From: engineering manager
Subject: kick-off, pepper harvesting robot

We are a start-up with growers waiting. They cannot find pickers for the summer, and they want working machines in their rows before next season. We will build a battery-powered robot that drives along the heating pipes between greenhouse beds, cuts green peppers and collects them. Plan for 30 a year.

The pipes lie 610 mm apart between centres and measure 25 to 38 mm outside. At the row's end the robot is pushed over concrete. Ready to travel, it may be 750 mm wide, 1,250 mm long and 2,100 mm high. Our van has 1,600 mm of clear height, and the robot must go in without being taken apart. Aim for 60 kg without fruit.

Fruit weighs up to 0.5 kg, on stalks up to 10 mm thick. It hangs 800 to 1,350 mm above the pipes and up to 800 mm from the aisle's centre line, on both sides. Growers use a 580 × 390 × 210 mm stacking crate, 20 kg when full, and lift it off by hand.

It should travel at 80 mm/s and work ten hours on a charge at a mean draw of 60 W. We already buy 25.2 V packs and chargers. Expect warm, humid air, dripping water and crop spray. People share the aisle: the robot must stop when either end touches something, and an emergency stop must be in reach from both ends. Other crops will follow, so the picking hand mounts on an ISO 9409-1-31.5-4-M5 flange.

Build cost should stay under €15,000. Our maker is a sheet-metal and machining shop. No single tool may cost more than €2,000, and assembly is done by two fitters without a hoist.

---

I start with the aisle. The pipes fix the track at 610 mm, the crop leaves 750 mm, and the fruit hangs on both sides. The machine therefore has to be narrow and tall, and work sideways from its middle. The heaviest case is a full 20 kg crate with the arm stretched to one side.

**Keeping gravity off the arm's joints**

A jointed arm that lifts as well as reaches would need no mast. I estimate upper arm, forearm, hand and fruit at 6.1 kg, with their centre 0.47 m out: 6.1 × 9.81 × 0.47 = 28 N m. A shoulder that lifts would hold that all day, out of a 60 W budget. I choose a level folding arm on a vertical lift. All three arm axes stand upright, so on level pipes they only accelerate the arm.

The links are 420 and 320 mm, with 160 mm from wrist to cut. The forearm passes under the upper arm, so the arm parks folded. The elbow turns 170° either way from folded, 10° short of straight, which gives a reach of 897 mm. Shoulder and elbow use the same hollow-shaft actuator, rated here at 12 and 8 N m. The stretched arm's inertia is about 1.8 kg m², so 12 N m gives 6.7 rad/s² and reaches 90°/s in a quarter of a second. A crossed-roller ring, 40 × 65 × 10 mm, takes the 28 N m of tilt.

Each link is an 80 × 30 × 2 mm aluminium tube, glued and screwed to milled heads. Milling a whole link from solid would turn most of a long block into chips, and the price aim rules that out. With a mean moment of 18 N m, the upper tube bends by 18 × 0.42 / 4,800 = 1.6 mrad, which the camera can correct.

**The lift**

The carriage and everything on it, with a fruit, weigh about 8.8 kg, or 86 N. On a toothed belt, even a 16-tooth, 5 mm pitch pulley needs 86 × 0.0127 = 1.1 N m. The motor I want gives 0.32 N m, so a belt also needs a gearbox. A 12 mm ball screw with 10 mm lead gives 0.32 × 2π / 0.010 × 0.9 = 181 N. To hold the load takes 0.14 N m, against a 0.4 N m brake. At 200 mm/s the screw turns at 1,200 rpm over 1.04 m. Even a plain 12 mm bar, hinged at both ends, whirls at about 1,340, and the thread's root is thinner. The safe speed has to be worked out and the lift slowed to it, then whirling tested.

Two blocks, 65 mm apart on a size 15 rail, carry the arm. With the arm straight back they see about 36 N m, or 0.6 kN each. The rail sits in an extruded channel. An open section is the one special tool I allow myself, and I expect it to stay under €2,000. Two side covers and a stainless strip close the channel's mouth against spray.

**Standing on pipes, rolling on concrete**

Separate rail wheels and floor tyres would double the wheels. One acetal spool does both: a groove of 20 mm radius for the pipes, and 180 mm flanges for the floor. The groove's bottom runs at 70 mm radius, so an axle speed of 82°/s gives 100 mm/s. A gearmotor and 2:1 belt drive the front axle. The rated 5 N m gives 5 / 0.07 = 71 N, against about 26 N of rolling drag at 3% of the loaded weight. Nothing steers, because the pipes do.

With the arm out sideways, its weight tips the robot over the near pipe with 10 N m. The rest of the machine holds it down with nearly 190 N m.

**Getting under the van's roof**

The mast that holds the screw ends at 1,820 mm, too high for the van. A telescopic mast would need a second guide and drive. Instead the tower stands on four bolted pairs of blocks at 380 mm and, unbolted, folds back 45° on two hinges. The mast's top corner then lies at 380 + 1,445 × 0.707 = 1,402 mm. Gas springs balance the weight; I estimate 167 N m from the pair against 165 when folded. Slotted steel stays end the fold and can be clamped at any angle. The lift must stand at least 345 mm above its lowest place, or the arm meets the crate.

**Cutting without dropping**

A single swinging blade pushes the stalk away. I use scissors: a hardened blade is pressed on a hardened anvil by a disc spring, and a sprung, padded jaw below runs 13° ahead and grips the stalk first. A 4 N m servo works the blade through a crank and link that multiply torque by at least 1.6. At 40 mm from the pivot that is 4 × 1.6 / 0.04 = 160 N at peak, and 60 N at the rated torque. The jaw then swings over the crate and lets go.

**Making thirty a year**

- Chassis and tower are 2 mm steel, laser-cut, bent, welded and powder-coated. For the tower shell, 3 mm aluminium would save about 4 kg, but mild steel is cheaper and simpler to weld.
- The body's removable panels are 1.5 mm aluminium; the deck and the control plate are 2 mm.
- Joint heads, the mast's end blocks and hand plate are milled or turned from 6061.
- The crate rack is sawn 20 mm slot profile.
- Arm covers are sintered nylon. Moulds for these shapes would break the tool limit.

Actuators, motors, screw, rail, bearings, camera, computer and controls are bought.

**Wires that keep moving**

The arm's harness climbs a 40-link cable chain, then goes through slip rings in the hollow joints, so neither joint twists it. One CAN bus links the drives. The wrist has no room for a slip ring. A thin loop hangs there and bends at every pick. With the lift fully down it passes about 10 mm above the crate's rim, so it must never be cut longer.

**Building and servicing it**

The fitters weld and coat the bodies, fit the running gear, then hinge and bolt on the tower. The lift is built and run on the bench and bolted on by hand, as there is no hoist. Electronics, bumpers, carriage, arm and hand follow, then covers and deck with its rack. The battery comes out through the front flap.

**Check against the brief**

- Pipes: met at exactly 610 mm; the groove takes 25 to 38 mm. The thickest has 1 mm of play each side, so growers must tell us how far their track strays; more needs a wider groove.
- Concrete: not shown. The brake releases by hand, but the push to turn the gearmotor back and skid unsteered wheels round has to be worked out.
- Travel size: met; 664 mm over the wheels, 1,110 over the bumpers, 1,820 high.
- Van: met; 1,402 mm folded, with the lift raised as above.
- Mass of 60 kg: missed. My tally is 69.2 kg, with the largest share in the steel chassis and tower. The tower shell, with the parts welded to it, must become aluminium after all, which leaves about 69.2 − 4 = 65.2 kg. It means matching the gas springs anew, and fitting blocks, stays and hinges to 3 mm walls. The other 5.2 kg, and whatever the rear button's post and the longer bumper tubes add, has to be worked out of the chassis.
- Picking height: met; 680 to 1,530 mm above the pipes.
- Reach: met; 897 mm to either side.
- Fruit and stalk: to be tested. The jaw gives way for stalks up to 13 mm, but its grip on 0.5 kg and the 160 N at the blade must be tried on real stalks.
- Crate: met; it rests on two bars and lifts off. Full, it puts 113 N on the rear one, about 10 MPa against a yield of 170.
- Speed: met; 100 mm/s on the pipes.
- Ten hours: met by the sum; 25.2 V × 30 Ah / 60 W = 12.6 h. A 23.7 Ah pack would give 9.95 h, with no reserve. At 80% of its capacity, a worn 30 Ah pack still lasts 10.1 h. It has 42 cells of 5 Ah, seven in series and six side by side. They measure 21 × 70 mm and stand in staggered rows on 160 × 113 mm, so a case of 170 × 130 × 110 mm holds them and their protection board. I estimate 4.4 kg. The real draw is to be measured.
- Drip and spray: to be tested. Lips, seals and drains are in place.
- Stop on contact: missed at the wheels, and to be tested. Each bumper has 16 mm of stroke; I estimate 3.1 to trip and 7.5 more to stop. On concrete the same axle speed gives 129 mm/s, and the stop can take 3.1 + 7.5 × 1.29² = 15.6 mm, so the axle must run slower there, and be tested there too. The bumpers are 566 mm wide, but the wheels 664, so the tubes must grow to cover the wheels.
- Emergency stops: missed at the rear, and to be tested. The front one is 812 mm up, but the rear one sits below the crate, only 303 mm up, so a standing person has to bend for it. The rear button must go up on a post beside the crate, within a standing person's reach; its place and the arm's way past it have to be worked out so that neither arm nor crate strikes it.
- Hand flange: missed at the rim, which is 42 mm and must be turned to 40; the four M5 on 31.5 mm and the 20 mm pilot fit.
- Tool limit: not costed; the channel's die is the one to watch.
- Two fitters, no hoist: the bench-built lift and arm serve this; to be tested on the first build.
- Build cost: not costed; quotes for parts and die are needed before release. Sheet steel, tube links, stock profile and printed covers serve it.

I haven't drawn the lighter body, the raised button or the other changes named above yet, so the model below still shows the old ones. All of them hold up its release.

design.py (build123d, millimetres) builds the pieces and their assembly, and ends with product, the parts list, where each made piece names the folder of its shop programs. Its other words: bodies: what moves as one, the first standing still; joins: how the copies of a body hold; joints: a tree, each at 0 in the pose drawn; stops: copies that meet at the end of a range; loops: pins that close a linkage; couples: gears, screws, belts and cables; followers: pushed along until they touch; rolls: how it runs on the floor; springs: their two ends; order: each copy with the way it comes from, and how far; show: about six seconds of the product at work; comes_out: pulls right out; along: threaded on before the wire is fixed; carries: the load of its use; yearly: how many are made in a year; spec: the ratings, loads, sizes and flows of such a product; drives: what moves each axis; tools: tool points with their payload; unit: two parts of one bought reducer or screw; harnesses: wires and cables with their ends, holds and runs, cut to length; tolerances: datums, sizes and fits that matter, by piece. Part 1 of 6:

FILE: design.py
"""Rail-running greenhouse pepper harvester: carriage on four spool wheels, ball-screw lift, folding level arm, cut-and-hold hand."""

import math

from build123d import *


UP, DOWN, LEFT, RIGHT, FRONT, BACK = (0, 0, 1), (0, 0, -1), (-1, 0, 0), (1, 0, 0), (0, -1, 0), (0, 1, 0)
SIDES = (-1, 1)
CUT = Mode.SUBTRACT
PITCH = {2.5: 0.45, 3: 0.5, 4: 0.7, 5: 0.8, 6: 1, 10: 1.5}
CLEAR = {2.5: 2.9, 3: 3.4, 4: 4.5, 5: 5.5, 6: 6.6, 10: 11}
PANEL_HOLE = 5  # M4 across bends
CLINCH = {3: 4.2, 4: 5.4, 5: 6.4, 6: 8.7}  # holes for self-clinching nuts
RIVET_NUT_HOLE = 5
SMA_PROUD = 4


def facing(way, points, row=None):
    """Places whose z axis points that way."""
    return [Location(Plane(p, x_dir=row or (BACK if way[0] else RIGHT), z_dir=way)) for p in points]


def pairs(points):
    """Each point on the left and on the right."""
    return [(s * x, y, z) for x, y, z in points for s in SIDES]


def flanks(half, points):
    """Places on both flanks of a link, facing outward."""
    return [p for s in SIDES for p in facing((0, s, 0), [(x, s * half, z) for x, z in points])]


def on_sides(half, points):
    """Places on the body's left side, then on its right, facing outward."""
    return [p for s in SIDES for p in facing((s, 0, 0), [(s * half, y, z) for y, z in points])]


def polar(r, angle):
    return r * math.cos(math.radians(angle)), r * math.sin(math.radians(angle))


def circle_of(count, d, z, start=0):
    return [(*polar(d / 2, start + 360 * k / count), z) for k in range(count)]


def within(frames, places):
    return [f * p for f in frames for p in places]


# ---------------------------------------------------------------- body: y = 0 is the tower's front
STEEL, SKIN = 2, 1.5
HALF = 142
INNER = HALF - STEEL
SKIRT_Z, DECK_Z, RAMP_Z, SEAM_Z, CREASE_Z, TOP_Z = 50, 185, 235, 380, 1080, 1220
TOWER_DEPTH, SLOPE_RUN, RAMP_END, CHASSIS_LENGTH = 180, 130, 385, 872
RETURN, WIDE_RETURN, DECK_RETURN = 30, 60, 40
DECK_T = 2
WALL_Y = 6
REAR_WALL_Y = CHASSIS_LENGTH - WALL_Y
PANEL_HALF, PANEL_TOP, APRON_TOP = 127, 1050, 189
TRIM = 16
TOP_LIP, LIP_GAP = 16, 0.4
TOP_SEAL, SEAL_SQUEEZE = (6, 8), 0.3  # closed-cell foam
DRIP_LAP = 14
SLOPE = math.degrees(math.atan2(TOP_Z - CREASE_Z, SLOPE_RUN))
SLOPE_LENGTH = math.hypot(TOP_Z - CREASE_Z, SLOPE_RUN)
RAMP = math.degrees(math.atan2(RAMP_Z - DECK_Z, RAMP_END - TOWER_DEPTH))
RAMP_LENGTH = math.hypot(RAMP_Z - DECK_Z, RAMP_END - TOWER_DEPTH)
ON_SLOPE = Location((0, 0, CREASE_Z), (SLOPE, 0, 0))
ON_RAMP = Location((0, TOWER_DEPTH, RAMP_Z), (-RAMP, 0, 0))
SCREW_X, DECK_SCREW_X = 120, 111
APRON_SCREWS = facing(FRONT, pairs([(SCREW_X, 0, 80), (SCREW_X, 0, 178)]))
HEADER_SCREWS = facing(FRONT, pairs([(SCREW_X, 0, 368)]))
PANEL_SCREWS = facing(FRONT, pairs([(SCREW_X, 0, z) for z in (390, 715, 1040)]))
TOP_SCREWS = facing(FRONT, pairs([(SCREW_X, 0, 1061)])) + within([ON_SLOPE], facing(UP, pairs([(97, 174, 0)])))
LIP_SCREWS = on_sides(HALF + LIP_GAP + SKIN, [tuple((ON_SLOPE * Pos(0, 22, -10)).position)[1:], (157, TOP_Z - 10)])
BEARER, BEARER_DEPTH = (21, 59), 22  # along the ramp
DECK_SCREWS = facing(UP, pairs([(DECK_SCREW_X, y, DECK_Z) for y in (470, 650, 825)])) + within([ON_RAMP], facing(UP, pairs([(DECK_SCREW_X, y, 0) for y in (140, sum(BEARER) / 2)])))
DECK_TONGUE, DECK_TAB_TOP = 22, 259
DECK_TAB_SCREWS = facing(BACK, pairs([(x, TOWER_DEPTH + DECK_T, DECK_TAB_TOP - 8) for x in (94, 128)]))

# the tower stands on four pairs of bolted blocks; unbolted, it folds back on two hinges
SEAM_BLOCK, SEAM_GAP = (20, 25, 2.5), 0.5  # side, height, corner radius
SEAM_BLOCKS = facing(UP, pairs([(INNER - SEAM_BLOCK[0] / 2, y, SEAM_Z) for y in (20, 140)]))
TOWER_BOLTS = within(SEAM_BLOCKS, facing(DOWN, [(0, 0, -SEAM_BLOCK[1])]))
FOLD, TOWER_LEAF, TOWER_PIN_D = 45, (45, 30, 3), 5  # folded, each hinge carries 0.82 kN
TOWER_KNUCKLE = TOWER_PIN_D / 2 + TOWER_LEAF[2]
TOWER_HINGES = facing(BACK, pairs([(HALF - WIDE_RETURN + TOWER_LEAF[0] / 2, TOWER_DEPTH, SEAM_Z)]), LEFT)
LOWER_LEAF_HOLES, UPPER_LEAF_HOLES = (facing(UP, pairs([(11, s * 18, TOWER_LEAF[2])])) for s in SIDES)
TOWER_HINGE_SCREWS = within(TOWER_HINGES, LOWER_LEAF_HOLES) + within(TOWER_HINGES, UPPER_LEAF_HOLES)
FOLD_AXIS = Axis((0, TOWER_DEPTH + TOWER_KNUCKLE, SEAM_Z), LEFT)
# a slotted stay hangs from each side of the tower: its lug ends the fold under the front block, and a screw in the chassis side clamps it at any angle
STAY_T, STAY_GAP, STAY_SLOT, STAY_SLOT_R, STAY_SLOT_ANGLE = 6, 1.2, 8.6, 107, 192
STAYS = facing(RIGHT, [FOLD_AXIS.position + (s * (INNER - STAY_GAP - STAY_T / 2), 0, 0) for s in SIDES])
STAY_SCREWS = on_sides(HALF, [(y, SEAM_Z + 12) for y in (46, 116)])
STAY_CLAMPS = on_sides(HALF, [tuple(FOLD_AXIS.position + (0, *polar(STAY_SLOT_R, STAY_SLOT_ANGLE)))[1:]])
# a gas strut pulls on each stay, almost in line with the hinge when upright, so that its lever grows with the load:
# the pair gives 20 N m upright and 167 folded, against a weight's moment of 16 and 165
STRUT_X, STRUT_FOOT, STRUT_HEAD, STRUT_EYE = 125, Vector(0, 32, 82), FOLD_AXIS.position + (0, *polar(135, 238)), 10
STRUT_LENGTH = (STRUT_HEAD - STRUT_FOOT).length
STRUT_STROKE = (Vertex(*STRUT_HEAD).rotate(FOLD_AXIS, FOLD).center() - STRUT_FOOT).length - STRUT_LENGTH
STRUTS = [Location(Plane(STRUT_FOOT + (s * STRUT_X, 0, 0), x_dir=RIGHT, z_dir=STRUT_HEAD - STRUT_FOOT)) for s in SIDES]
STRUT_PINS = [facing((-s, 0, 0), [(s * INNER, end.Y, end.Z)])[0] for end in (STRUT_FOOT, STRUT_HEAD) for s in SIDES]
CLIP_Z, CLIP_GROOVE = INNER - STRUT_X + STRUT_EYE / 2 + 0.3, (6, 0.8, 3)  # diameter, width and distance from the end, DIN 6799

# battery flap and handles
FLAP_Z, KNUCKLE = 362, 4.5
FLAP_HINGES = facing(FRONT, pairs([(60, 0, FLAP_Z)]))
FIXED_LEAF_HOLES, FLAP_LEAF_HOLES = facing(UP, pairs([(9, 9, 3)])), facing(UP, pairs([(9, -9, 3)]))
HANDLE_SPAN, HANDLE_RISE, HANDLE_D, HANDLE_Z = 88, 28, 10, 221
HANDLES = facing(FRONT, [(0, 0, HANDLE_Z)]) + facing(LEFT, [(-HALF, 95, 152)]) + facing(RIGHT, [(HALF, 95, 152)])
FLAP_HANDLE_SCREWS = within(HANDLES[:1], facing(DOWN, pairs([(HANDLE_SPAN / 2, 0, -SKIN)])))
SIDE_HANDLE_SCREWS = within(HANDLES[1:], facing(DOWN, pairs([(HANDLE_SPAN / 2, 0, -STEEL)])))
FLAP_SWING = 180 - math.degrees(math.atan2(HANDLE_RISE + HANDLE_D / 2 - 2 * KNUCKLE, FLAP_Z - HANDLE_Z))
TRAY_Z, TRAY_BACK, BATTERY, BATTERY_VOLTS = 196, 156, (170, 130, 110), 25.2
TRAY_TAB = (175, 238, SEAM_Z - 8)  # its rear edge, bottom and top
TRAY_SCREWS = on_sides(HALF, [(TRAY_TAB[0] - 8, z) for z in (250, 362)])
BATTERY_AT = Location((0, 85, TRAY_Z))
BATTERY_SOCKET = facing(UP, [(55, -40, BATTERY[2] + 3)])[0]
STRAP_WIDTH, STRAP_T = 25, 1.5

# controls
CONTROL_PLATE, CONTROL_Z, CONTROL_T = (178, 225), 885, 2
CONTROL_WINDOW, GASKET_T = (-76, 76, CONTROL_Z - 93, CONTROL_Z + 88, 10), 1.5
CONTROL_Y = -CONTROL_T - 1
CONTROL_SCREWS = facing(FRONT, pairs([(76, CONTROL_Y, CONTROL_Z + s * 100) for s in SIDES]))
DISPLAY_AT = facing(FRONT, [(0, CONTROL_Y, 928)])[0]
DISPLAY_SCREWS = facing(DOWN, pairs([(54, s * 30, -CONTROL_T) for s in SIDES]))
DISPLAY_SOCKET = facing(DOWN, [(0, 0, -20)])[0]
STRIP_Z, STRIP_Y = 862, CONTROL_Y - SKIN
KEY_AT = facing(FRONT, [(-14, STRIP_Y, STRIP_Z)])[0]
BUTTONS = facing(FRONT, [(x, STRIP_Y, STRIP_Z) for x in (-55, 16)])
LAMPS = facing(FRONT, [(x, STRIP_Y, STRIP_Z) for x in (40, 60)])
STOP_AT, STOP_DEPTH = facing(FRONT, [(0, CONTROL_Y, 812)])[0], 45
BEACON_AT = Location((36, 158, TOP_Z))

# ---------------------------------------------------------------- running gear
WHEEL_D, WHEEL_WIDTH, GROOVE_R, GAUGE = 180, 54, 20, 610  # the groove takes pipe rails of 25 to 38
WHEEL_DISH, WHEEL_DISH_R, WHEEL_BORE = 7, 78, 25
WHEEL_WEB = WHEEL_WIDTH - 2 * WHEEL_DISH
TREAD_NOTCHES, NOTCH_D, NOTCH_DEPTH = 60, 5, 1.2
NOTCHES = circle_of(TREAD_NOTCHES, WHEEL_D + NOTCH_D - 2 * NOTCH_DEPTH, WHEEL_WIDTH, 180 / TREAD_NOTCHES)
AXLE_Z, AXLE_YS, AXLE_D, AXLE_LENGTH = WHEEL_D / 2, (190, 810), 17, 636
AXLE_PLAY = 0.04  # as ground; the zinc takes 0.016 of it
AXLE_FLAT, AXLE_FLATS = 7.5, ((-282, -254), (-110, -70), (94, 110), (254, 282))
WHEELS = [Location(Plane((s * (GAUGE - WHEEL_WIDTH) / 2, y, AXLE_Z), x_dir=UP, z_dir=(s, 0, 0))) for y in AXLE_YS for s in SIDES]
SLEEVE_D, SLEEVE_GRIP, SLEEVE_FLANGE = 8, 0.05, (12, 1)
WHEEL_HOLES = facing(UP, circle_of(4, 42, WHEEL_WIDTH - WHEEL_DISH, 45))
WHEEL_SCREWS = within(WHEEL_HOLES, [Pos(0, 0, SLEEVE_FLANGE[1])])
HUB_SET_SCREW = facing(RIGHT, [(AXLE_FLAT + 8, 0, -10)])
PILLOW_HEIGHT = 30.2  # UCPA203
FLOOR_Z = AXLE_Z - PILLOW_HEIGHT
PILLOWS = [Location((s * 116, y, AXLE_Z), (0, 0, 90 - 90 * s)) for y in AXLE_YS for s in SIDES]
WASHER_T = 2
PILLOW_BOLTS = facing(DOWN, [(0, s * 26, -PILLOW_HEIGHT - STEEL - WASHER_T) for s in SIDES])
PILLOW_SET_SCREW = facing(UP, [(-14, 0, AXLE_FLAT + 6)])
BELT_PITCH, MOTOR_TEETH, AXLE_TEETH, BELT_X, BELT_WIDTH = 5, 16, 32, -60, 15  # HTD 5M
MOTOR_Y, MOTOR_Z, MOTOR_X, BRACKET_T = 301, 100, -42, 3
TRAVEL_MOTOR_AT = Location(Plane((MOTOR_X, MOTOR_Y, MOTOR_Z), x_dir=UP, z_dir=LEFT))
TRAVEL_MOTOR_SCREWS = facing(UP, circle_of(4, 60, BRACKET_T, 45))
MOTOR_LENGTH, RELEASE_SWING, RELEASE_D, COIN_SLOT = 140, 40, 10, (2, 2.5)  # the brake's hand release ends flush in the right side, and turns with a coin
RELEASE_AT = TRAVEL_MOTOR_AT * Pos(0, 0, -MOTOR_LENGTH)
RELEASE_SCREW, RELEASE_STOP_R, RELEASE_SEAT = facing(BACK, [(0, 10, -7)]), 8, -3
RELEASE_SWITCH = facing(BACK, [(0, 34, 6 - MOTOR_LENGTH)])[0]
BRACKET_SCREWS = facing(DOWN, [(x, MOTOR_Y + s * 24, FLOOR_Z - STEEL) for x in (-20, 20) for s in SIDES])
PULLEYS = [Location(Plane((BELT_X, y, z), x_dir=UP, z_dir=LEFT)) for y, z in ((AXLE_YS[0], AXLE_Z), (MOTOR_Y, MOTOR_Z))]
AXLE_PULLEY_SCREW, MOTOR_PULLEY_SCREW = facing(RIGHT, [(AXLE_FLAT + 6, 0, 16)]), facing(RIGHT, [(10.5, 0, 16)])
ROW_SENSOR_AT = facing(DOWN, [(0, 70, FLOOR_Z - STEEL)])[0]  # it finds a marker magnet between the rails

# bumpers: each is built on a plate that screws on from outside; z runs out of the plate
BUMPER_Z, BUMPER_X, BUMPER_REACH, BUMPER_D, BUMPER_LENGTH = 122, 104, 109, 28, 560
BUMPER_TRAVEL = 16  # 3.1 to trip, and the loaded robot stops in 7.5 more
BUMPER_PLATES = facing(FRONT, [(0, WALL_Y - STEEL, BUMPER_Z)]) + facing(BACK, [(0, REAR_WALL_Y + STEEL, BUMPER_Z)], LEFT)
BUMPER_PLATE_SCREWS = facing(UP, [(x, s * 28, 0) for x in (-98, 0, 98) for s in SIDES])
BUMPER_WINDOW = (116, 20)  # half sizes
PLATE_SOCKETS = [Pos(s * BUMPER_X, 0) for s in SIDES]
SOCKETS = within(BUMPER_PLATES, PLATE_SOCKETS)
SOCKET_SCREWS = facing(DOWN, [(0, s * 14, -STEEL) for s in SIDES])
SOCKET_R, SOCKET_LENGTH, SOCKET_RINGS, RING_GROOVE = 18, 45, (18, 27, 36), (2, 1)
SPRING_SEAT, STEM_SHOULDER, STEM_END, SPIGOT_D, ROD_D, ROD_PLAY = 10, 43, -5, 8, 12, 0.08
STEM_BUSH, STEM_PLAY, STEM_SKIRT = (28, 30, 10), 0.2, 33  # the stem's skirt runs in a second bush, 35 ahead of the rod's
SOCKET_DRAIN = facing(FRONT, [(0, -SOCKET_R, 23.5)])
STEM_SCREW, STEM_BOLT = (facing(BACK, [(0, 10, z)]) for z in (57, 75))
TUBE_BOLT = facing(BACK, [(0, BUMPER_D / 2, BUMPER_REACH)])  # the tube swivels on it when one end goes in alone
BUMPER_SPRING = {"wire": 1.4, "outer": 17, "active_coils": 7, "free_length": 50, "fitted_length": STEM_SHOULDER - SPRING_SEAT}
CAM_R, CAM_LAND, CAM_LENGTH, CAM_RECESS, CAM_SLOPE = 9.5, 10.5, 16.5, 3.2, math.radians(30)
CAM_SCREW = facing(DOWN, [(0, 0, -STEEL - CAM_LENGTH)])
SWITCH_T, SWITCH_END, SWITCH_TRAVEL, ROLLER_R = 16, 64, 4.5, 6  # it opens at 1.8, and the cam lifts it 3.4
SWITCH_STANDOFF = (7.1, 12)
ROLLER_DEPTH = SWITCH_STANDOFF[1] + SWITCH_T / 2
ROLLER_X = CAM_R + (ROLLER_R - (ROLLER_DEPTH - STEEL - CAM_LAND) * math.sin(CAM_SLOPE)) / math.cos(CAM_SLOPE)
PLATE_SWITCHES = [place * Rot(0, 0, turn) * Pos(ROLLER_X, 0, -ROLLER_DEPTH) for place, turn in zip(PLATE_SOCKETS, (0, 180))]
SWITCHES = within(BUMPER_PLATES, PLATE_SWITCHES)
SWITCH_HOLES = facing(DOWN, [(28, s * 10, -SWITCH_T / 2) for s in SIDES])
PLATE_STANDOFFS = within(within(PLATE_SWITCHES, SWITCH_HOLES), [Pos(0, 0, -SWITCH_T - SWITCH_STANDOFF[1])])

# crate rack of 20 mm slot profile
SLOT = 20
RACK_X, RACK_YS, END_BAR_Y, POST_LENGTH, UPRIGHT_LENGTH = 130, (560, 855), 924, 112, 40
RAIL_Z = DECK_Z + POST_LENGTH + SLOT / 2
CRATE_Z = RAIL_Z + 1.5 * SLOT
END_BAR_Z = RAIL_Z + SLOT + UPRIGHT_LENGTH
FRONT_BAR_LENGTH, SHORT_BAR_LENGTH, RACK_RAIL_LENGTH = 570, 2 * RACK_X + SLOT, END_BAR_Y - RACK_YS[0] + SLOT
CRATE, CRATE_Y = (580, 390, 210), 730
POST_SCREWS = facing(DOWN, pairs([(RACK_X, y, DECK_Z - DECK_T) for y in RACK_YS]))
GUIDE_WALL, GUIDE_FLARE, GUIDE_SEAT = 14, 12, 6
RAMPS = [Pos(s * 60, END_BAR_Y, END_BAR_Z + SLOT / 2) for s in SIDES]  # they lead the crate off the end bar, under its rim
RAMP_SCREW = facing(UP, [(0, 0, 5)])
STOP_BOX = (66, 75)  # side, depth; its button ends 9 short of the bumper at full stroke
STOP_BOX_SCREWS = facing(DOWN, pairs([(20, 24, -SLOT)]))
STOP_BOX_AT = facing(BACK, [(0, RACK_YS[1] + SLOT / 2, RAIL_Z + SLOT - STOP_BOX_SCREWS[0].position.Y)], LEFT)[0]
STOP_BOX_GLAND = facing(LEFT, [(-STOP_BOX[0] / 2 - 6, 0, 40)])[0]

# ---------------------------------------------------------------- lift
MAST_WIDTH, MAST_TOP, SPINE_T = 60, 1820, 10
MAST_Y = TOWER_DEPTH + SPINE_T
MAST_BACK, MAST_WALL, MAST_FLOOR = 256, 4, 6
RAIL_HALF, RAIL_SEAT = 7.5, (16, 1)
FOOT_Z, CHANNEL_Z, CAP_Z = 690, 770, 1806
PROUD = 0.15  # of a bearing over its seat, so that what retains it clamps it
FLOAT = 1  # of the top bearing each way, as mast and screw grow differently
SCREW_Z = CHANNEL_Z + PROUD
GUIDE_Y, SCREW_Y = MAST_Y + MAST_FLOOR, 234
# two covers close the channel's mouth and run on 2 behind the strip's edges, so that spray has no straight way in; the slider is grooved for them
MAST_COVER_T, MAST_COVER_Y, MAST_COVER_LEG, MOUTH_HALF, STRIP_HALF, SLIDER_GAP = 1, 251, 11, 14, 16, 1
CHANNEL_BACK = MAST_COVER_Y - MAST_COVER_T - SLIDER_GAP
MAST_COVERS = [Location((0, 0, (CHANNEL_Z + CAP_Z) / 2), (0, turn, 0)) for turn in (180, 0)]
MAST_COVER_SCREWS = facing(RIGHT, [(MAST_WIDTH / 2 + MAST_COVER_T, MAST_COVER_Y - 7, z) for z in (-500, 0, 500)])
LIFT_RANGE, LEAD = (-645, 205), 10
SLIDER_Y, SLIDER_Z, BLOCK_ZS = GUIDE_Y + 24, (1435, 1589), (1495, 1560)  # size 15 rail
CARRIAGE_Y, CARRIAGE_T, CARRIAGE_HALF, CARRIAGE_TOP = 261, 15, 43, 1580
MEMBER_ZS, MEMBER_Y = (450, 735, 1150), 153
MEMBER_SCREWS = facing(BACK, pairs([(122, TOWER_DEPTH, MEMBER_ZS[0] - 10)]))
MAST_BOLTS = facing(FRONT, pairs([(19, TOWER_DEPTH - 2 * STEEL, z + s * 11) for z in MEMBER_ZS[1:] for s in SIDES]))
SPINE_SCREWS = facing(FRONT, pairs([(19, TOWER_DEPTH, z) for z in (800, 960, 1232, 1515)]))
END_BLOCK_SCREWS = facing(FRONT, pairs([(19, TOWER_DEPTH, z) for z in (702, 762, 1813)]))
DOWEL_DEPTH = 6.5  # foot, channel and cap are dowelled to the spine, which keeps the screw in line with the rail
FOOT_DOWELS, CHANNEL_DOWELS, CAP_DOWELS = (facing(FRONT, [(x, MAST_Y, z) for x, z in spots]) for spots in (((0, 762), (0, 702)), ((19, 785), (19, 1790)), ((-8, 1813), (8, 1813))))
MAST_DOWELS = FOOT_DOWELS + CHANNEL_DOWELS + CAP_DOWELS
DOWEL_D, DOWEL_SLOT = 4, 2
CHANNEL_GAP = 0.4
RAIL_SCREWS = facing(BACK, [(0, GUIDE_Y + 6.5, 808 + 60 * k) for k in range(17)])
BLOCKS = facing(BACK, [(0, SLIDER_Y, z) for z in BLOCK_ZS])
BLOCK_SCREWS = facing(UP, pairs([(13, s * 13, 25) for s in SIDES]))
NUT_AT = Location((0, SCREW_Y, SLIDER_Z[0]))
NUT_SCREWS = facing(DOWN, pairs([(15, s * 8, -8) for s in SIDES]))
CARRIAGE_GRIP = 8
CARRIAGE_SCREWS = facing(BACK, pairs([(21, CARRIAGE_Y + CARRIAGE_GRIP, z) for z in (1455, 1510, 1565)]))
RETAINERS = [Location((0, SCREW_Y, SCREW_Z)), Location((0, SCREW_Y, CAP_Z), (180, 0, 0))]
RETAINER_SCREWS = facing(UP, pairs([(18, 0, STEEL)]))
BUFFER = (20, 26, 9)  # bore, outside, height
SCREW_SEAL = (12, 3, 4.5)  # shaft, section and fitted width of a V-ring V-12A; it throws water off ahead of the foot's bearings
COVER_STRIP_T, FOOT_STEP, FOOT_COVER_T = 1, CHANNEL_Z - 36, 2
STRIP_SCREWS = facing(BACK, pairs([(x, MAST_BACK + COVER_STRIP_T, z) for x, z in ((15, 746), (9, 1813))]))
FOOT_COVER_SCREWS = facing(BACK, pairs([(10, MAST_BACK + COVER_STRIP_T + FOOT_COVER_T, 762)]))
FOOT_DRAIN = facing(BACK, [(0, SCREW_Y, FOOT_Z + 4)])  # level with the motor's pilot
LIFT_MOTOR_AT = Location((0, SCREW_Y, FOOT_Z))
LIFT_MOTOR_SCREWS = facing(DOWN, pairs([(23.57, s * 23.57, -8) for s in SIDES]))  # NEMA 23
SCREW_THREAD, SCREW_END_D = (14.5, 24), 6  # M8 x 1 under the shoulder, and an end that its locknut passes
COUPLING_AT = LIFT_MOTOR_AT * Pos(0, 0, 9)
COUPLING_SCREWS = facing(BACK, [(-8.5, 3, z) for z in (5, 25)])
HOME_AT = facing(LEFT, [(-MAST_WIDTH / 2, 230, 810)], UP)[0]
HOME_SCREWS = facing(UP, pairs([(8, 0, 8)]))

# cable chain: x runs along each link, y to the outside of the bend
CHAIN_HIGH, CHAIN_WIDE, CHAIN_PITCH, CHAIN_STEP, CHAIN_PLAY = 18, 37, 20, 30, 3
CHAIN_Y, CHAIN_FIXED_Z, CHAIN_MOVING_Z = 204, 1143, 1483
LINKS_UP, LINKS_DOWN = 26, 9
HEADINGS = [90] * LINKS_UP + list(range(90 - CHAIN_STEP, -90, -CHAIN_STEP)) + [-90] * LINKS_DOWN
STRIDES = [polar(CHAIN_PITCH, heading) for heading in HEADINGS]
CHAIN_SEAT = (INNER - CARRIAGE_HALF - STEEL - sum(x for x, _ in STRIDES)) / 2
LINKS = [Location(Plane((CHAIN_SEAT - INNER + sum(x for x, _ in STRIDES[:k]), CHAIN_Y, CHAIN_FIXED_Z - CHAIN_PITCH + sum(z for _, z in STRIDES[:k])), x_dir=(dx, 0, dz), z_dir=FRONT)) for k, (dx, dz) in enumerate(STRIDES)]
END_LINK_FLOOR = 6
END_LINK_SCREWS = facing(FRONT, [(5, END_LINK_FLOOR, s * 9) for s in SIDES])
CHAIN_FIXED_SCREWS, CHAIN_MOVING_SCREWS = within(LINKS[:1], END_LINK_SCREWS), within(LINKS[-1:], END_LINK_SCREWS)
CHAIN_ANCHOR_SCREWS = facing(BACK, [(x, TOWER_DEPTH + STEEL, 1205) for x in (-105, -75)] + [(-90, TOWER_DEPTH + STEEL, 1112)])
CHAIN_ARM_SCREWS = facing(LEFT, [(-CARRIAGE_HALF - STEEL, CARRIAGE_Y + CARRIAGE_T / 2, z) for z in (1445, 1475)])
GUARD_T, GUARD_TOP = 2, 1650
GUARD_SCREWS = facing(FRONT, [(x, TOWER_DEPTH - GUARD_T, 1233) for x in (-128, -52)]) + facing(LEFT, [(-MAST_WIDTH / 2 - GUARD_T, 228, z) for z in (1300, 1630)])

# ---------------------------------------------------------------- arm: x runs along each link
SHOULDER_Y, ARM_Z = 356, 1416
UPPER_LENGTH, FORE_LENGTH, HAND_LENGTH = 420, 320, 160
SHOULDER_POSE, ELBOW_POSE = 5, -6
SHOULDER_SWING, ELBOW_SWING, WRIST_SWING = 110, 170, 120
JOINT_GAP, HEAD_T, HEAD_R, NECK, TONGUE = 9, 15, 45, 52, 33
TUBE = (80, 30, 2)
FORE_TUBE_END, FLANGE_DROP = 262, 70
SHELF = Location((0, SHOULDER_Y, ARM_Z), (0, 0, 90))
UPPER = SHELF * Rot(0, 0, SHOULDER_POSE)
FORE = UPPER * Location((UPPER_LENGTH, 0, -JOINT_GAP), (0, 0, 180 + ELBOW_POSE))
WRIST = FORE * Pos(FORE_LENGTH, 0, 0)
HAND = WRIST * Pos(0, 0, -FLANGE_DROP)
ANCHOR = UPPER * Location((UPPER_LENGTH, 0, 0), (0, 0, 180))
JOINTS = [UPPER, FORE * Rot(180, 0, 0)]
HUBS = [SHELF, UPPER * Location((UPPER_LENGTH, 0, -JOINT_GAP), (180, 0, 0))]
RING, RING_Z, HUB_D, HUB_PILOT, CABLE_BORE = (40, 65, 10), 3 + PROUD, 46, 2, 20  # crossed-roller ring RB4010
JOINT_SEAL = (HUB_D, 5, 7)  # shaft, section and fitted width of a V-ring V-45A, which a collar of the hub backs
ACTUATOR_Z, ACTUATOR_TOP = HEAD_T + PROUD, 65
ACTUATOR_SCREWS = facing(UP, circle_of(6, 76, ACTUATOR_Z + 6, 30))
HUB_SINK = 4.5
HUB_SCREWS = facing(DOWN, circle_of(6, 31, HUB_SINK - JOINT_GAP - HEAD_T, 30))
ACTUATOR_SOCKET = facing(RIGHT, [(38, 0, 50)])[0]
# a slip ring fills each hollow shaft: its sockets lie under the shelf and in the belly, its rotor and fork in the upper arm
JOINT_HEIGHT = HEAD_T + JOINT_GAP + ACTUATOR_TOP
SHELF_RING, BELLY_RING = Location((0, 0, -JOINT_GAP - HEAD_T), (0, 0, 150)), Location((0, 0, ACTUATOR_TOP), (180, 0, 0))
SLIP_RINGS = [SHELF * SHELF_RING, JOINTS[1] * BELLY_RING]
FORKS = [UPPER * Pos(0, 0, ACTUATOR_TOP), ANCHOR * Pos(0, 0, HEAD_T)]
RING_EAR, RING_EAR_T, ROTOR_FLATS, ROTOR_END = 24, 3, 8, 5
SLIP_RING_SCREWS = facing(DOWN, [(0, s * RING_EAR, -RING_EAR_T) for s in SIDES])
FORK_SCREWS = facing(UP, [(0, s * RING_EAR, STEEL) for s in SIDES])
RING_SOCKET, RING_COAX = facing(RIGHT, [(16, -8, -12), (15 + SMA_PROUD, 8, -12)])
STOP_R, STOP_D, STOP_HOLE, STOP_LEAD = 38, 5, 5.1, 10  # the dowels meet 2.5 degrees past the range
TONGUE_XS, TONGUE_Y = (60, 77), 29
SHELF_SCREWS = facing(DOWN, pairs([(x, CARRIAGE_Y + CARRIAGE_T / 2, ARM_Z - JOINT_GAP - HEAD_T) for x in (11, 33)]))
WALL, BARREL_R, COVER_HALF, CAP_END, COVER_GAP = 2.2, 60, 53, 44, 0.6
UPPER_CREASE, UPPER_TOP, UPPER_LEAN = 59, 104, 22
HOOD_TOP, BAND_Z, PAN_Z, BELLY_Z, BELLY_LEAN = 3, -39, -55, -103, 26
CAP_SCREWS = flanks(COVER_HALF, [(36, 8)])
COVER_LAP, LAP_WALL = 6, 1.5
UPPER_COVER_SCREWS = flanks(COVER_HALF, [(x, 10) for x in (115, 210, 305)])
HOOD_SCREWS = facing(UP, [(x, s * 30, HOOD_TOP) for x in (110, 215) for s in SIDES])
PAN_SCREWS = facing(DOWN, [(x, s * 28, -TUBE[1] - HOOD_TOP) for x in (185, 222) for s in SIDES])
UPPER_RIVET_NUTS = within(UPPER_COVER_SCREWS, [Pos(0, 0, TUBE[0] / 2 - COVER_HALF)])
SADDLE_AT, SADDLE_SCREW = Pos(150, 0, TUBE[1]), facing(UP, [(0, 12, 3)])  # it anchors the hand's loop
FORE_RIVET_NUTS = [Rot(180, 0, 0) * screw * Pos(0, 0, -HOOD_TOP) for screw in HOOD_SCREWS + PAN_SCREWS] + [SADDLE_AT * SADDLE_SCREW[0] * Pos(0, 0, -3)]

# wrist: bus servo over two 6804 bearings
SERVO, SERVO_NOSE, HORN_T = (46.5, 28.5, 34), 11.25, 2
SERVO_SCREWS = facing(DOWN, [(x, s * 11, -30) for x in (8, -32) for s in SIDES])
SERVO_SOCKET, SERVO_INPUT = facing(BACK, [(-18, SERVO[1] / 2, z) for z in (-20, -8)])
WRIST_SEAT, WRIST_ROOF, WRIST_END, WRIST_R = -35, -43, -57, 30
WRIST_SERVO_AT = Location((0, 0, WRIST_SEAT), (180, 0, 0))
WRIST_CIRCLE, WRIST_LUG = 49, 6  # a pin in the hand plate meets a spacer under either front screw, 2 degrees past the range
WRIST_RING_SCREWS = facing(DOWN, circle_of(4, WRIST_CIRCLE, WRIST_END - STEEL, -45))
WRIST_STOP = Pos(-WRIST_CIRCLE / 2, 0)
HORN_CIRCLE = 12
COUPLER_TOP, WRIST_PIN, COUPLER_BUSH = WRIST_SEAT - HORN_T - 0.5, (3, 10), (3, 4.5, 5)
COUPLER_SCREWS = facing(DOWN, circle_of(4, HORN_CIRCLE, -63, 45))
COUPLER_DOWEL_SEAT, REAMER_RUNOUT = WRIST_PIN[1] + 1, 1  # the dowels stand in blind holes, under the servo's horn
COUPLER_DOWELS, COUPLER_BUSHES = (facing(UP, circle_of(2, HORN_CIRCLE, COUPLER_TOP, start)) for start in (0, 90))

# hand: z = 0 is the flange, ISO 9409-1-31.5-4-M5
PLATE_T, PLATE_HALF, PIVOT_X, HAND_SHEET, FLANGE_CIRCLE = 8, 30, 120, 2, 31.5
FLANGE_SCREWS = facing(DOWN, circle_of(4, FLANGE_CIRCLE, -PLATE_T, 45))
CUTTER = HAND * Pos(PIVOT_X, 0, 0)
# scissors: a disc spring presses the blade on the anvil; the servo lies behind the camera, and works it by crank and link
CUT_SWING, LEVER_R, CRANK_R, LINK_LENGTH = 45, 24, 15, 72
JAW_LEAD, JAW_GIVE = 13, 20  # the sprung jaw runs ahead of the blade, so its pad holds the stalk before the edge meets it
LEVER_ANGLE = 90 - CUT_SWING / 2
LEVER_PIN = polar(LEVER_R, LEVER_ANGLE)
CRANK_SWING = 2 * math.degrees(math.asin(LEVER_PIN[0] / CRANK_R))
CRANK_PIN = polar(CRANK_R, 90 - CRANK_SWING / 2)
CRANK_AT = Pos(PIVOT_X - LINK_LENGTH, LEVER_PIN[1] - CRANK_PIN[1])
CRANK = HAND * CRANK_AT
CUT_SERVO_AT = CRANK_AT * Location((0, 0, -PLATE_T), (0, 0, 90))
SERVOS = [WRIST * WRIST_SERVO_AT, HAND * CUT_SERVO_AT]
JAW_HALF, JAW_TIP, PAD, PAD_PROUD = 5, 52, (26, 3, 9), 0.7
BLADE_T, BEVEL, BLADE_HEEL, BLADE_POINT = 3, 25, (15, -5.7), (JAW_TIP, -1.5)  # the slanted edge crosses the anvil's at every opening
BLADE_Z = JAW_HALF + BLADE_T
BLADE_TOP = BLADE_Z + BLADE_T
GRINDING_STOCK = 0.25
PIVOT_D, COLLAR_D, THRUST_T, DISC_FITTED = 8, 12, 1, 0.65
PIVOT_TOP = BLADE_TOP + THRUST_T + DISC_FITTED
PIVOT_SCREW = facing(UP, [(0, 0, PIVOT_TOP + 1)])
LINK_T, CRANK_PIN_D, DRIVE_PIN = 2.5, 5, (8, 12)
CRANK_SCREWS, CRANK_DOWELS = facing(UP, circle_of(4, HORN_CIRCLE, 2, 45)), facing(UP, circle_of(2, HORN_CIRCLE, HORN_T - PLATE_T, 90))
JAW_MIDDLE = (JAW_GIVE - JAW_LEAD) / 2
SPRING_LINE = Pos(*LEVER_PIN) * Rot(0, 0, LEVER_ANGLE - JAW_MIDDLE - 90) * Location((DRIVE_PIN[0] / 2, 0, 0), (0, 90, 0))  # z runs from the drive pin to the jaw
GUIDE_HEAD, GUIDE_SHANK = 1, 16
GUIDE_RANGE = [round(polar(LEVER_R, angle - JAW_MIDDLE)[1] + polar(LEVER_R, JAW_MIDDLE)[1], 2) for angle in (-JAW_LEAD, JAW_GIVE)]
JAW_SPRING = {"wire": 0.9, "outer": 7, "active_coils": 13, "free_length": 34, "fitted_length": GUIDE_SHANK + GUIDE_RANGE[1]}
ANVIL_SCREWS = facing(UP, [(-8, -23, BLADE_Z), (24, -17, BLADE_Z)])
DRIVE_PIN_SCREW = facing(UP, [(*LEVER_PIN, BLADE_TOP)])
CAMERA_TILT = 15  # the cutting point lies 23 degrees above its axis, with nothing between
CAMERA_AT = Location((76, 0, -46), (0, -CAMERA_TILT, 0)) * facing(RIGHT, [(0, 0, 0)])[0]
CAMERA_SCREWS = facing(DOWN, pairs([(7, -3, -HAND_SHEET)]))
CAMERA_SOCKET = facing(DOWN, [(20, -6, -SMA_PROUD)])[0]
HAND_BRACKET_SCREWS = facing(DOWN, [(x, s * 7, -PLATE_T - HAND_SHEET) for x in (81, -34) for s in SIDES])
GUARD_SENSOR_AT = Location((99, -19, -PLATE_T), (0, 0, 21))  # its beam crosses the stalk just under the jaws
GUARD_SENSOR_SCREWS = facing(DOWN, pairs([(7, 0, -14)]))
POST_X, POST_END = -21, -90  # it holds the loop close to the wrist's axis
CUP_HALF, CUP_SLIT = 37, 12
CUP_ROWS = [(0, -47, 84, CUP_HALF, 20), (-35, -47, 84, CUP_HALF, 24), (-70, -44, 80, 35, 27), (-95, -38, 68, 29, 25), (-110, -31, 46, 19, 17)]  # z, back, front, half width, corner
CUP_SCREWS = flanks(PLATE_HALF + 4, [(-12, -4), (26, -4)])

# ---------------------------------------------------------------- electronics
PLATE_Y, PLATE_Z, PLATE_WIDTH = MEMBER_Y - 3, (475, 1125), 190
PLATE_SCREWS = facing(FRONT, pairs([(86, PLATE_Y, z) for z in (MEMBER_ZS[0] + 36, MEMBER_ZS[1] + 36, MEMBER_ZS[2] - 36)]))
BOARD, BOARD_HOLES = (160, 160, 1.6), [(x, y) for x in (-75, 0, 75) for y in (-75, 8, 75)]
BOARD_AT = facing(FRONT, [(0, MEMBER_Y - 10, 825)])[0]
BOARD_SOCKETS = {"J1": (54, -64), "J2": (-50, -63), "J3": (-34, -63), "J4": (-68, -63), "J5": (42, 70), "J6": (72, 30), "J7": (-72, 20), "J8": (-72, 55), "J9": (18, 70), "J11": (72, -12), "J12": (75, -34)}  # pin 1
COMPUTER_AT = facing(FRONT, [(0, PLATE_Y, 1055)])[0]
COMPUTER_SCREWS = facing(UP, pairs([(71, s * 35, 3) for s in SIDES]))
COMPUTER_SOCKETS = dict(zip(("camera", "display", "supply"), facing(FRONT, [(-40, -52 - SMA_PROUD, 30), (0, -52, 30), (45, -52, 30)])))
DRIVERS = [facing(FRONT, [(-42, PLATE_Y, 610)])[0], facing(FRONT, [(42, PLATE_Y, 610)], LEFT)[0]]
DRIVER_SCREWS = facing(UP, [(0, s * 61, 3) for s in SIDES])
UNIT_SCREWS = within([COMPUTER_AT], COMPUTER_SCREWS) + within(DRIVERS, DRIVER_SCREWS)
DRIVER_SOCKETS = {"supply": Pos(0, 0, 33), "motor": facing(LEFT, [(-33, 20, 18)])[0], "encoder": facing(LEFT, [(-33, -20, 18)])[0], "limits": Pos(0, -35, 33)}
TOWER_GROMMETS = facing(BACK, [(-108, TOWER_DEPTH, 1040), (-108, TOWER_DEPTH, 530)])
TRAY_GROMMETS = facing(UP, pairs([(104, 132, TRAY_Z)]))
REAR_GROMMET = facing(BACK, [(60, REAR_WALL_Y, 170)])
GROMMET_HOLE, REAR_GROMMET_HOLE = 26, 10

# cushioned cable clips: the place is the screw's on the wall, x runs along the cable, and the loop lies toward -y
CLIP_WALL, CLIP_FOOT, CLIP_REACH = 2.5, 1.2, 12
TRUNK_D, BRANCH_D, SIGNAL_D = 10, 8, 6
TRUNK_CLIPS = [facing(RIGHT, [(-INNER, CHAIN_Y + CLIP_REACH, CHAIN_FIXED_Z - 42)], DOWN)[0],
               facing(LEFT, [(-CARRIAGE_HALF - STEEL, CHAIN_Y + CLIP_REACH, CHAIN_MOVING_Z - 37)], UP)[0],
               SLIP_RINGS[0] * facing(DOWN, [(66, CLIP_REACH, 0)], LEFT)[0]]
HAND_CLIP = facing(RIGHT, [(POST_X, CLIP_REACH, POST_END + 7)], DOWN)[0]
CLIP_SCREWS = within([*TRUNK_CLIPS, HAND * HAND_CLIP], [Pos(0, 0, CLIP_FOOT)])
SIDE_CLIP_SCREWS = on_sides(HALF, [(300, 170)])
SIDE_CLIPS = [facing((-s, 0, 0), [screw.position - (s * STEEL, 0, 0)], (0, -s, 0))[0] for s, screw in zip(SIDES, SIDE_CLIP_SCREWS)]


# ================================================================ features
def outline(points, plane=Plane.XY):
    """A sketch through corners (x, y), or (x, y, radius) where they are rounded."""
    with BuildSketch(plane, mode=Mode.PRIVATE) as sketch:
        with BuildLine():
            Polyline([p[:2] for p in points], close=True)
        make_face()
        for x, y, radius in (p for p in points if len(p) == 3):
            fillet(sketch.vertices().sort_by_distance((x, y, 0))[0], radius)
    return sketch.sketch


def prism(plane, points, start, end, mode=Mode.ADD):
    extrude(outline(points, plane.offset(start)), amount=end - start, dir=plane.z_dir, mode=mode)


def rect(x0, x1, y0, y1, r=0):
    return [(x, y, r) if r else (x, y) for x, y in ((x0, y0), (x1, y0), (x1, y1), (x0, y1))]


def whole(half_section):
    return half_section + [(-p[0], *p[1:]) for p in half_section[::-1]]


def turned(profile, mode=Mode.ADD):
    revolve(outline(profile, Plane.XZ), Axis.Z, mode=mode)


def block(x0, x1, y0, y1, z0, z1, mode=Mode.ADD):
    with Locations(((x0 + x1) / 2, (y0 + y1) / 2, (z0 + z1) / 2)):
        Box(abs(x1 - x0), abs(y1 - y0), abs(z1 - z0), mode=mode)


def boss(d, z0, z1, places=(Location(),), mode=Mode.ADD):
    with Locations(*[p * Pos(0, 0, (z0 + z1) / 2) for p in places]):
        Cylinder(d / 2, abs(z1 - z0), mode=mode)


def drill(places, d, depth, start=0):
    boss(d, -start, -depth, places, CUT)


def bore(d, z0, z1):
    boss(d, z0, z1, mode=CUT)


def tap(places, d, start, depth):
    """Blind thread, with its core drilled three pitches deeper."""
    drill(places, d, depth, start)
    drill(places, d - PITCH[d], depth + 3 * PITCH[d], start)


def lead_in(places, d, size=0.5):
    with Locations(*[p * Pos(0, 0, -size / 2) for p in places]):
        Cone(d / 2, d / 2 + size, size, mode=CUT)


def arc_slot(r, start, sweep, width, z0, z1):
    with BuildSketch(Plane.XY.offset(z0), mode=Mode.PRIVATE) as sketch:
        with BuildLine(mode=Mode.PRIVATE) as middle:
            CenterArc((0, 0), r, start, sweep)
        SlotArc(middle.wire(), width)
    extrude(sketch.sketch, amount=z1 - z0, dir=UP, mode=CUT)


def socket(place, wide, high, deep):
    """The shroud of a plug socket, its mouth at the place."""
    with Locations(place):
        Box(wide + 3, high + 3, deep + 1, align=(Align.CENTER, Align.CENTER, Align.MAX))
        Box(wide + 0.6, high + 0.6, deep + 0.3, align=(Align.CENTER, Align.CENTER, Align.MAX), mode=CUT)


def coax_jack(place):
    boss(6.35, -SMA_PROUD, 0, [place])  # SMA


def folded(line, t):
    """Section of a sheet that lies left of the line, with an inside radius of one thickness at each bend."""
    ways = [(Vector(*b) - Vector(*a)).normalized() for a, b in zip(line, line[1:])]
    near, far = [], []
    for k, point in enumerate(line):
        a, b = ways[max(k - 1, 0)], ways[min(k, len(ways) - 1)]
        other = Vector(*point) + Vector(-a.Y - b.Y, a.X + b.X) * (t / (1 + a.dot(b)))
        radii = ((), ()) if k in (0, len(line) - 1) else ((2 * t,), (t,)) if a.cross(b).Z > 0 else ((t,), (2 * t,))
        near.append((*point, *radii[0]))
        far.append((other.X, other.Y, *radii[1]))
    return near + far[::-1]


def side_flange(side, a, b, width, reliefs=(STEEL, STEEL)):
    """Folds a flange inward from a side wall's edge a to b, given as (y, z) and running anticlockwise."""
    start = Vector(side * HALF, *a)
    run = Vector(side * HALF, *b) - start
    along = run.normalized()
    out = along.cross(Vector(RIGHT))
    plane = Plane(start, x_dir=out, z_dir=out.cross(Vector(-side, 0, 0)))
    notch = outline(rect(-2.5 * STEEL, 1, -1, STEEL + 0.01), Plane(start - along * reliefs[0], x_dir=out, z_dir=plane.z_dir))
    extrude(notch, amount=run.length + sum(reliefs), dir=along, mode=CUT)
    extrude(outline(folded([(-3 * STEEL, 0), (0, 0), (0, width)], STEEL), plane), amount=run.length, dir=along)


def under(frame, along, depth):
    """(y, z) of a point under a slanted face."""
    point = (frame * Pos(0, along, -depth)).position
    return point.Y, point.Z


def front_sheet(half, z0, z1, y=0, t=SKIN, r=1):
    prism(Plane.XZ, rect(-half, half, z0, z1, r), -y - t, -y)

# ================================================================ chassis and tower
def chassis_side(side):
    deck, top = DECK_Z - DECK_T, SEAM_Z - SEAM_GAP
    with BuildPart() as part:
        edge = [(SKIN, SKIRT_Z), (CHASSIS_LENGTH, SKIRT_Z, 2), (CHASSIS_LENGTH, deck), (RAMP_END - 1, deck), (TOWER_DEPTH, RAMP_Z - DECK_T - 0.3), (TOWER_DEPTH, top), (SKIN, top)]
        prism(Plane.YZ, edge, *sorted((side * HALF, side * INNER)))
        side_flange(side, (CHASSIS_LENGTH - 10, deck), (RAMP_END + 9, deck), DECK_RETURN)
        side_flange(side, under(ON_RAMP, RAMP_LENGTH - 9, DECK_T), under(ON_RAMP, 64, DECK_T), DECK_RETURN)
        side_flange(side, (TOWER_DEPTH, RAMP_Z + 3), (TOWER_DEPTH, top), WIDE_RETURN)
        side_flange(side, (SKIN, top), (SKIN, SKIRT_Z), RETURN)
        drill(APRON_SCREWS + HEADER_SCREWS + DECK_SCREWS + DECK_TAB_SCREWS, CLINCH[4], 5)
        drill(TOWER_HINGE_SCREWS, CLINCH[5], 6)
        drill(SIDE_HANDLE_SCREWS + SIDE_CLIP_SCREWS, CLEAR[4], 3)
        drill(TRAY_SCREWS, PANEL_HOLE, 3)
        drill(STAY_CLAMPS, CLEAR[5], 3)
        drill(facing((side, 0, 0), [(side * HALF, y, AXLE_Z) for y in AXLE_YS]), AXLE_D + 4, 3)
        drill(POST_SCREWS, CLEAR[10], 0, -3)
        block(side * 100, side * 124, 0, 4, BUMPER_Z - 19, BUMPER_Z + 19, CUT)
    return part.part


def make_left_chassis_side():
    return chassis_side(-1)


def make_right_chassis_side():
    with BuildPart() as part:
        add(mirror(chassis_side(-1), Plane.YZ, mode=Mode.PRIVATE))
        with BuildSketch(Plane.YZ.offset(INNER)):
            with Locations((MOTOR_Y, MOTOR_Z)):
                SlotCenterToCenter(7, RELEASE_D + 2)  # the brake's release moves with the motor as the belt is tensioned
        extrude(amount=STEEL, mode=CUT)
    return part.part


def make_chassis_floor():
    bottom, top = FLOOR_Z - STEEL, DECK_Z - DECK_T - 0.5
    with BuildPart() as part:
        prism(Plane.YZ, folded([(WALL_Y, 168), (WALL_Y, bottom), (REAR_WALL_Y, bottom), (REAR_WALL_Y, top)], STEEL), -INNER, INNER)
        with BuildSketch(Plane.XZ):
            with Locations(*[(s * INNER, APRON_SCREWS[0].position.Z) for s in SIDES]):
                SlotCenterToCenter(2 * (INNER - SCREW_X), 10)  # room for the apron's screws
        extrude(amount=-WALL_Y - STEEL, mode=CUT)
        drill(within(PILLOWS, PILLOW_BOLTS), 12, 5)
        for plate in BUMPER_PLATES:
            prism(Plane(plate), rect(-BUMPER_WINDOW[0], BUMPER_WINDOW[0], -BUMPER_WINDOW[1], BUMPER_WINDOW[1], 4), -5, 0, CUT)
        drill(within(BUMPER_PLATES, BUMPER_PLATE_SCREWS), CLINCH[4], 5)
        drill([ROW_SENSOR_AT], 12.3, 3)
        drill(REAR_GROMMET, REAR_GROMMET_HOLE, 3)
        drill(facing(DOWN, pairs([(100, y, bottom) for y in (40, 500)])), 8, 3)  # drains
        with BuildSketch(Plane.XY.offset(bottom)):
            with Locations(*[(p.position.X, p.position.Y) for p in BRACKET_SCREWS]):
                SlotOverall(13, CLEAR[5], rotation=90)  # to tension the belt
        extrude(amount=STEEL, mode=CUT)
    return part.part


def make_battery_tray():
    y, wall, (tab_end, tab_bottom, top) = BATTERY_AT.position.Y, TRAY_BACK - STEEL, TRAY_TAB
    with BuildPart() as part:
        prism(Plane.YZ, folded([(14, TRAY_Z + 12), (14, TRAY_Z - STEEL), (TRAY_BACK, TRAY_Z - STEEL), (TRAY_BACK, top)], STEEL), -INNER, INNER)
        for s in SIDES:
            block(s * (BATTERY[0] / 2 - 1), s * (BATTERY[0] / 2 + 3), y - 14, y + 14, TRAY_Z - 3, TRAY_Z, CUT)
            prism(Plane.XY, rect(s * (STRUT_X - 26), s * (INNER + 5), 22, 100, 4), TRAY_Z - 3, TRAY_Z, CUT)  # the gas strut swings here
            block(s * (INNER - 3 * STEEL), s * INNER, wall, TRAY_BACK, tab_bottom - 3, top, CUT)
        prism(Plane.XY, folded([(-INNER, tab_end), (-INNER, wall), (INNER, wall), (INNER, tab_end)], STEEL), tab_bottom, top)  # screwed on, the tabs square the sides for welding
        drill(TRAY_SCREWS, CLINCH[4], 5)
        drill(TRAY_GROMMETS, GROMMET_HOLE, 3)
    return part.part


def make_deck_bearer():
    front, back = BEARER
    with BuildPart() as part:
        prism(Plane.YZ, folded([(back, -BEARER_DEPTH), (back, -DECK_T), (front, -DECK_T), (front, -BEARER_DEPTH)], STEEL), -INNER, INNER)
        drill(within([ON_RAMP.inverse()], DECK_SCREWS), CLINCH[4], 5)
    return part.part


def make_tower_shell():
    lip = HALF - RETURN
    low, high = (under(ON_SLOPE, along, SKIN + 2 * LIP_GAP) for along in (9, SLOPE_LENGTH - 2))
    with BuildPart() as part:
        prism(Plane.XY, folded([(lip, SKIN), (HALF, SKIN), (HALF, TOWER_DEPTH), (-HALF, TOWER_DEPTH), (-HALF, SKIN), (-lip, SKIN)], STEEL), SEAM_Z + SEAM_GAP, high[1])
        prism(Plane.YZ, [(0, CREASE_Z - 2), (low[0], CREASE_Z - 2), low, high, (high[0], TOP_Z), (0, TOP_Z)], -HALF, HALF, CUT)
        for s in SIDES:
            side_flange(s, under(ON_SLOPE, SLOPE_LENGTH - 9, SKIN), under(ON_SLOPE, SLOPE_LENGTH - 50, SKIN), 54)
        drill(PANEL_SCREWS + TOP_SCREWS + LIP_SCREWS + CHAIN_ANCHOR_SCREWS, CLINCH[4], 5)
        drill(TOWER_HINGE_SCREWS, CLINCH[5], 6)
        drill(STAY_SCREWS, CLEAR[5], 3)
        drill(MAST_BOLTS, 7.5, 5)
        drill(MEMBER_SCREWS, PANEL_HOLE, 3)
        drill(TOWER_GROMMETS, GROMMET_HOLE, 3)
    return part.part


def make_cross_member():
    web, lip = TOWER_DEPTH - STEEL, MEMBER_Y + STEEL
    with BuildPart() as part:
        prism(Plane.YZ, folded([(lip, -45), (lip, -25), (web, -25), (web, 25), (lip, 25), (lip, 45)], STEEL), -137, 137)
        drill(within([Pos(0, 0, -MEMBER_ZS[1])], MAST_BOLTS[:4]), 7, 3)
        drill(within([Pos(0, 0, -MEMBER_ZS[0])], MEMBER_SCREWS), CLINCH[4], 5)
        drill(facing(FRONT, pairs([(86, MEMBER_Y, s * 36) for s in SIDES])), CLINCH[4], 3)
    return part.part


def seam_block(hole):
    side, high, corner = SEAM_BLOCK
    with BuildPart() as part:
        prism(Plane.XY, rect(-side / 2, side / 2, -side / 2, side / 2, corner), 0, high)
        bore(hole, 0, high)
    return part.part


def make_chassis_block():
    return seam_block(7)


def make_tower_block():
    return seam_block(6)


def strut_pin(foot):
    seat, end = CLIP_Z - STRUT_EYE - 0.6, CLIP_Z + CLIP_GROOVE[2]
    with BuildPart() as part:
        turned([*foot, (7, seat), (3.96, seat), (3.96, end - 0.5), (3.46, end), (0, end)])
        turned(rect(CLIP_GROOVE[0] / 2, 5, CLIP_Z, CLIP_Z + CLIP_GROOVE[1]), CUT)
    return part.part


def make_strut_pin():
    return strut_pin([(0, 0), (20, 0), (20, 2.5), (19.5, 3), (8, 3), (7, 4)])


def make_stay_pin():  # its spigot is plug-welded in the stay
    end, shoulder = STAY_GAP + STAY_T / 2, STAY_GAP + STAY_T
    return strut_pin([(0, end), (4.95, end), (4.95, shoulder), (7, shoulder)])


def make_fold_stay():
    """The origin lies on the hinges' axis."""
    inner, end, half = STAY_SLOT_R - 13, STAY_SLOT_ANGLE + FOLD + 10, STAY_T / 2
    lug = [(*tuple(Vector(x, -SEAM_BLOCK[1] - drop).rotate(Axis.Z, FOLD))[:2], radius) for x, drop, radius in ((-150, 0, 3), (-163, 0, 0.5), (-163, 14, 5))]
    with BuildPart() as part:
        prism(Plane.XY, [(-60, 21, 4), (-150, 21, 4), (-150, 2, 4), (*polar(128, 205), 60), *lug, (*polar(126, end), 8),
                         (*polar(inner, end), 3), (*polar(inner + 5, 222), 80), (*polar(inner, 196), 15), (-60, 4, 4)], -half, half)
        arc_slot(STAY_SLOT_R, STAY_SLOT_ANGLE - 4, FOLD + 8, STAY_SLOT, -half, half)
        drill(within([STAYS[1].inverse()], STAY_SCREWS[2:]), 5, STEEL + STAY_GAP + STAY_T)
        drill([STAYS[1].inverse() * STRUT_PINS[3]], 10, 0, -9)
    return part.part


def make_deck():
    run, tongue, y = [(CHASSIS_LENGTH, DECK_Z), (RAMP_END, DECK_Z)], HALF - WIDE_RETURN - 2, TOWER_DEPTH + DECK_T
    with BuildPart() as part:
        prism(Plane.YZ, folded([*run, under(ON_RAMP, -DECK_TONGUE, 0)], DECK_T), -tongue, tongue)
        for s in SIDES:
            prism(Plane.YZ, folded([*run, under(ON_RAMP, 7, 0)], DECK_T), *sorted((s * tongue, s * (tongue + DECK_T))))
            prism(Plane.YZ, folded([*run, (y, RAMP_Z - DECK_T * math.tan(math.radians(RAMP))), (y, DECK_TAB_TOP)], DECK_T), *sorted((s * (tongue + DECK_T), s * HALF)))
        drill(DECK_SCREWS + DECK_TAB_SCREWS, PANEL_HOLE, 3, -1)
        drill(POST_SCREWS, CLEAR[5], 3)
    return part.part
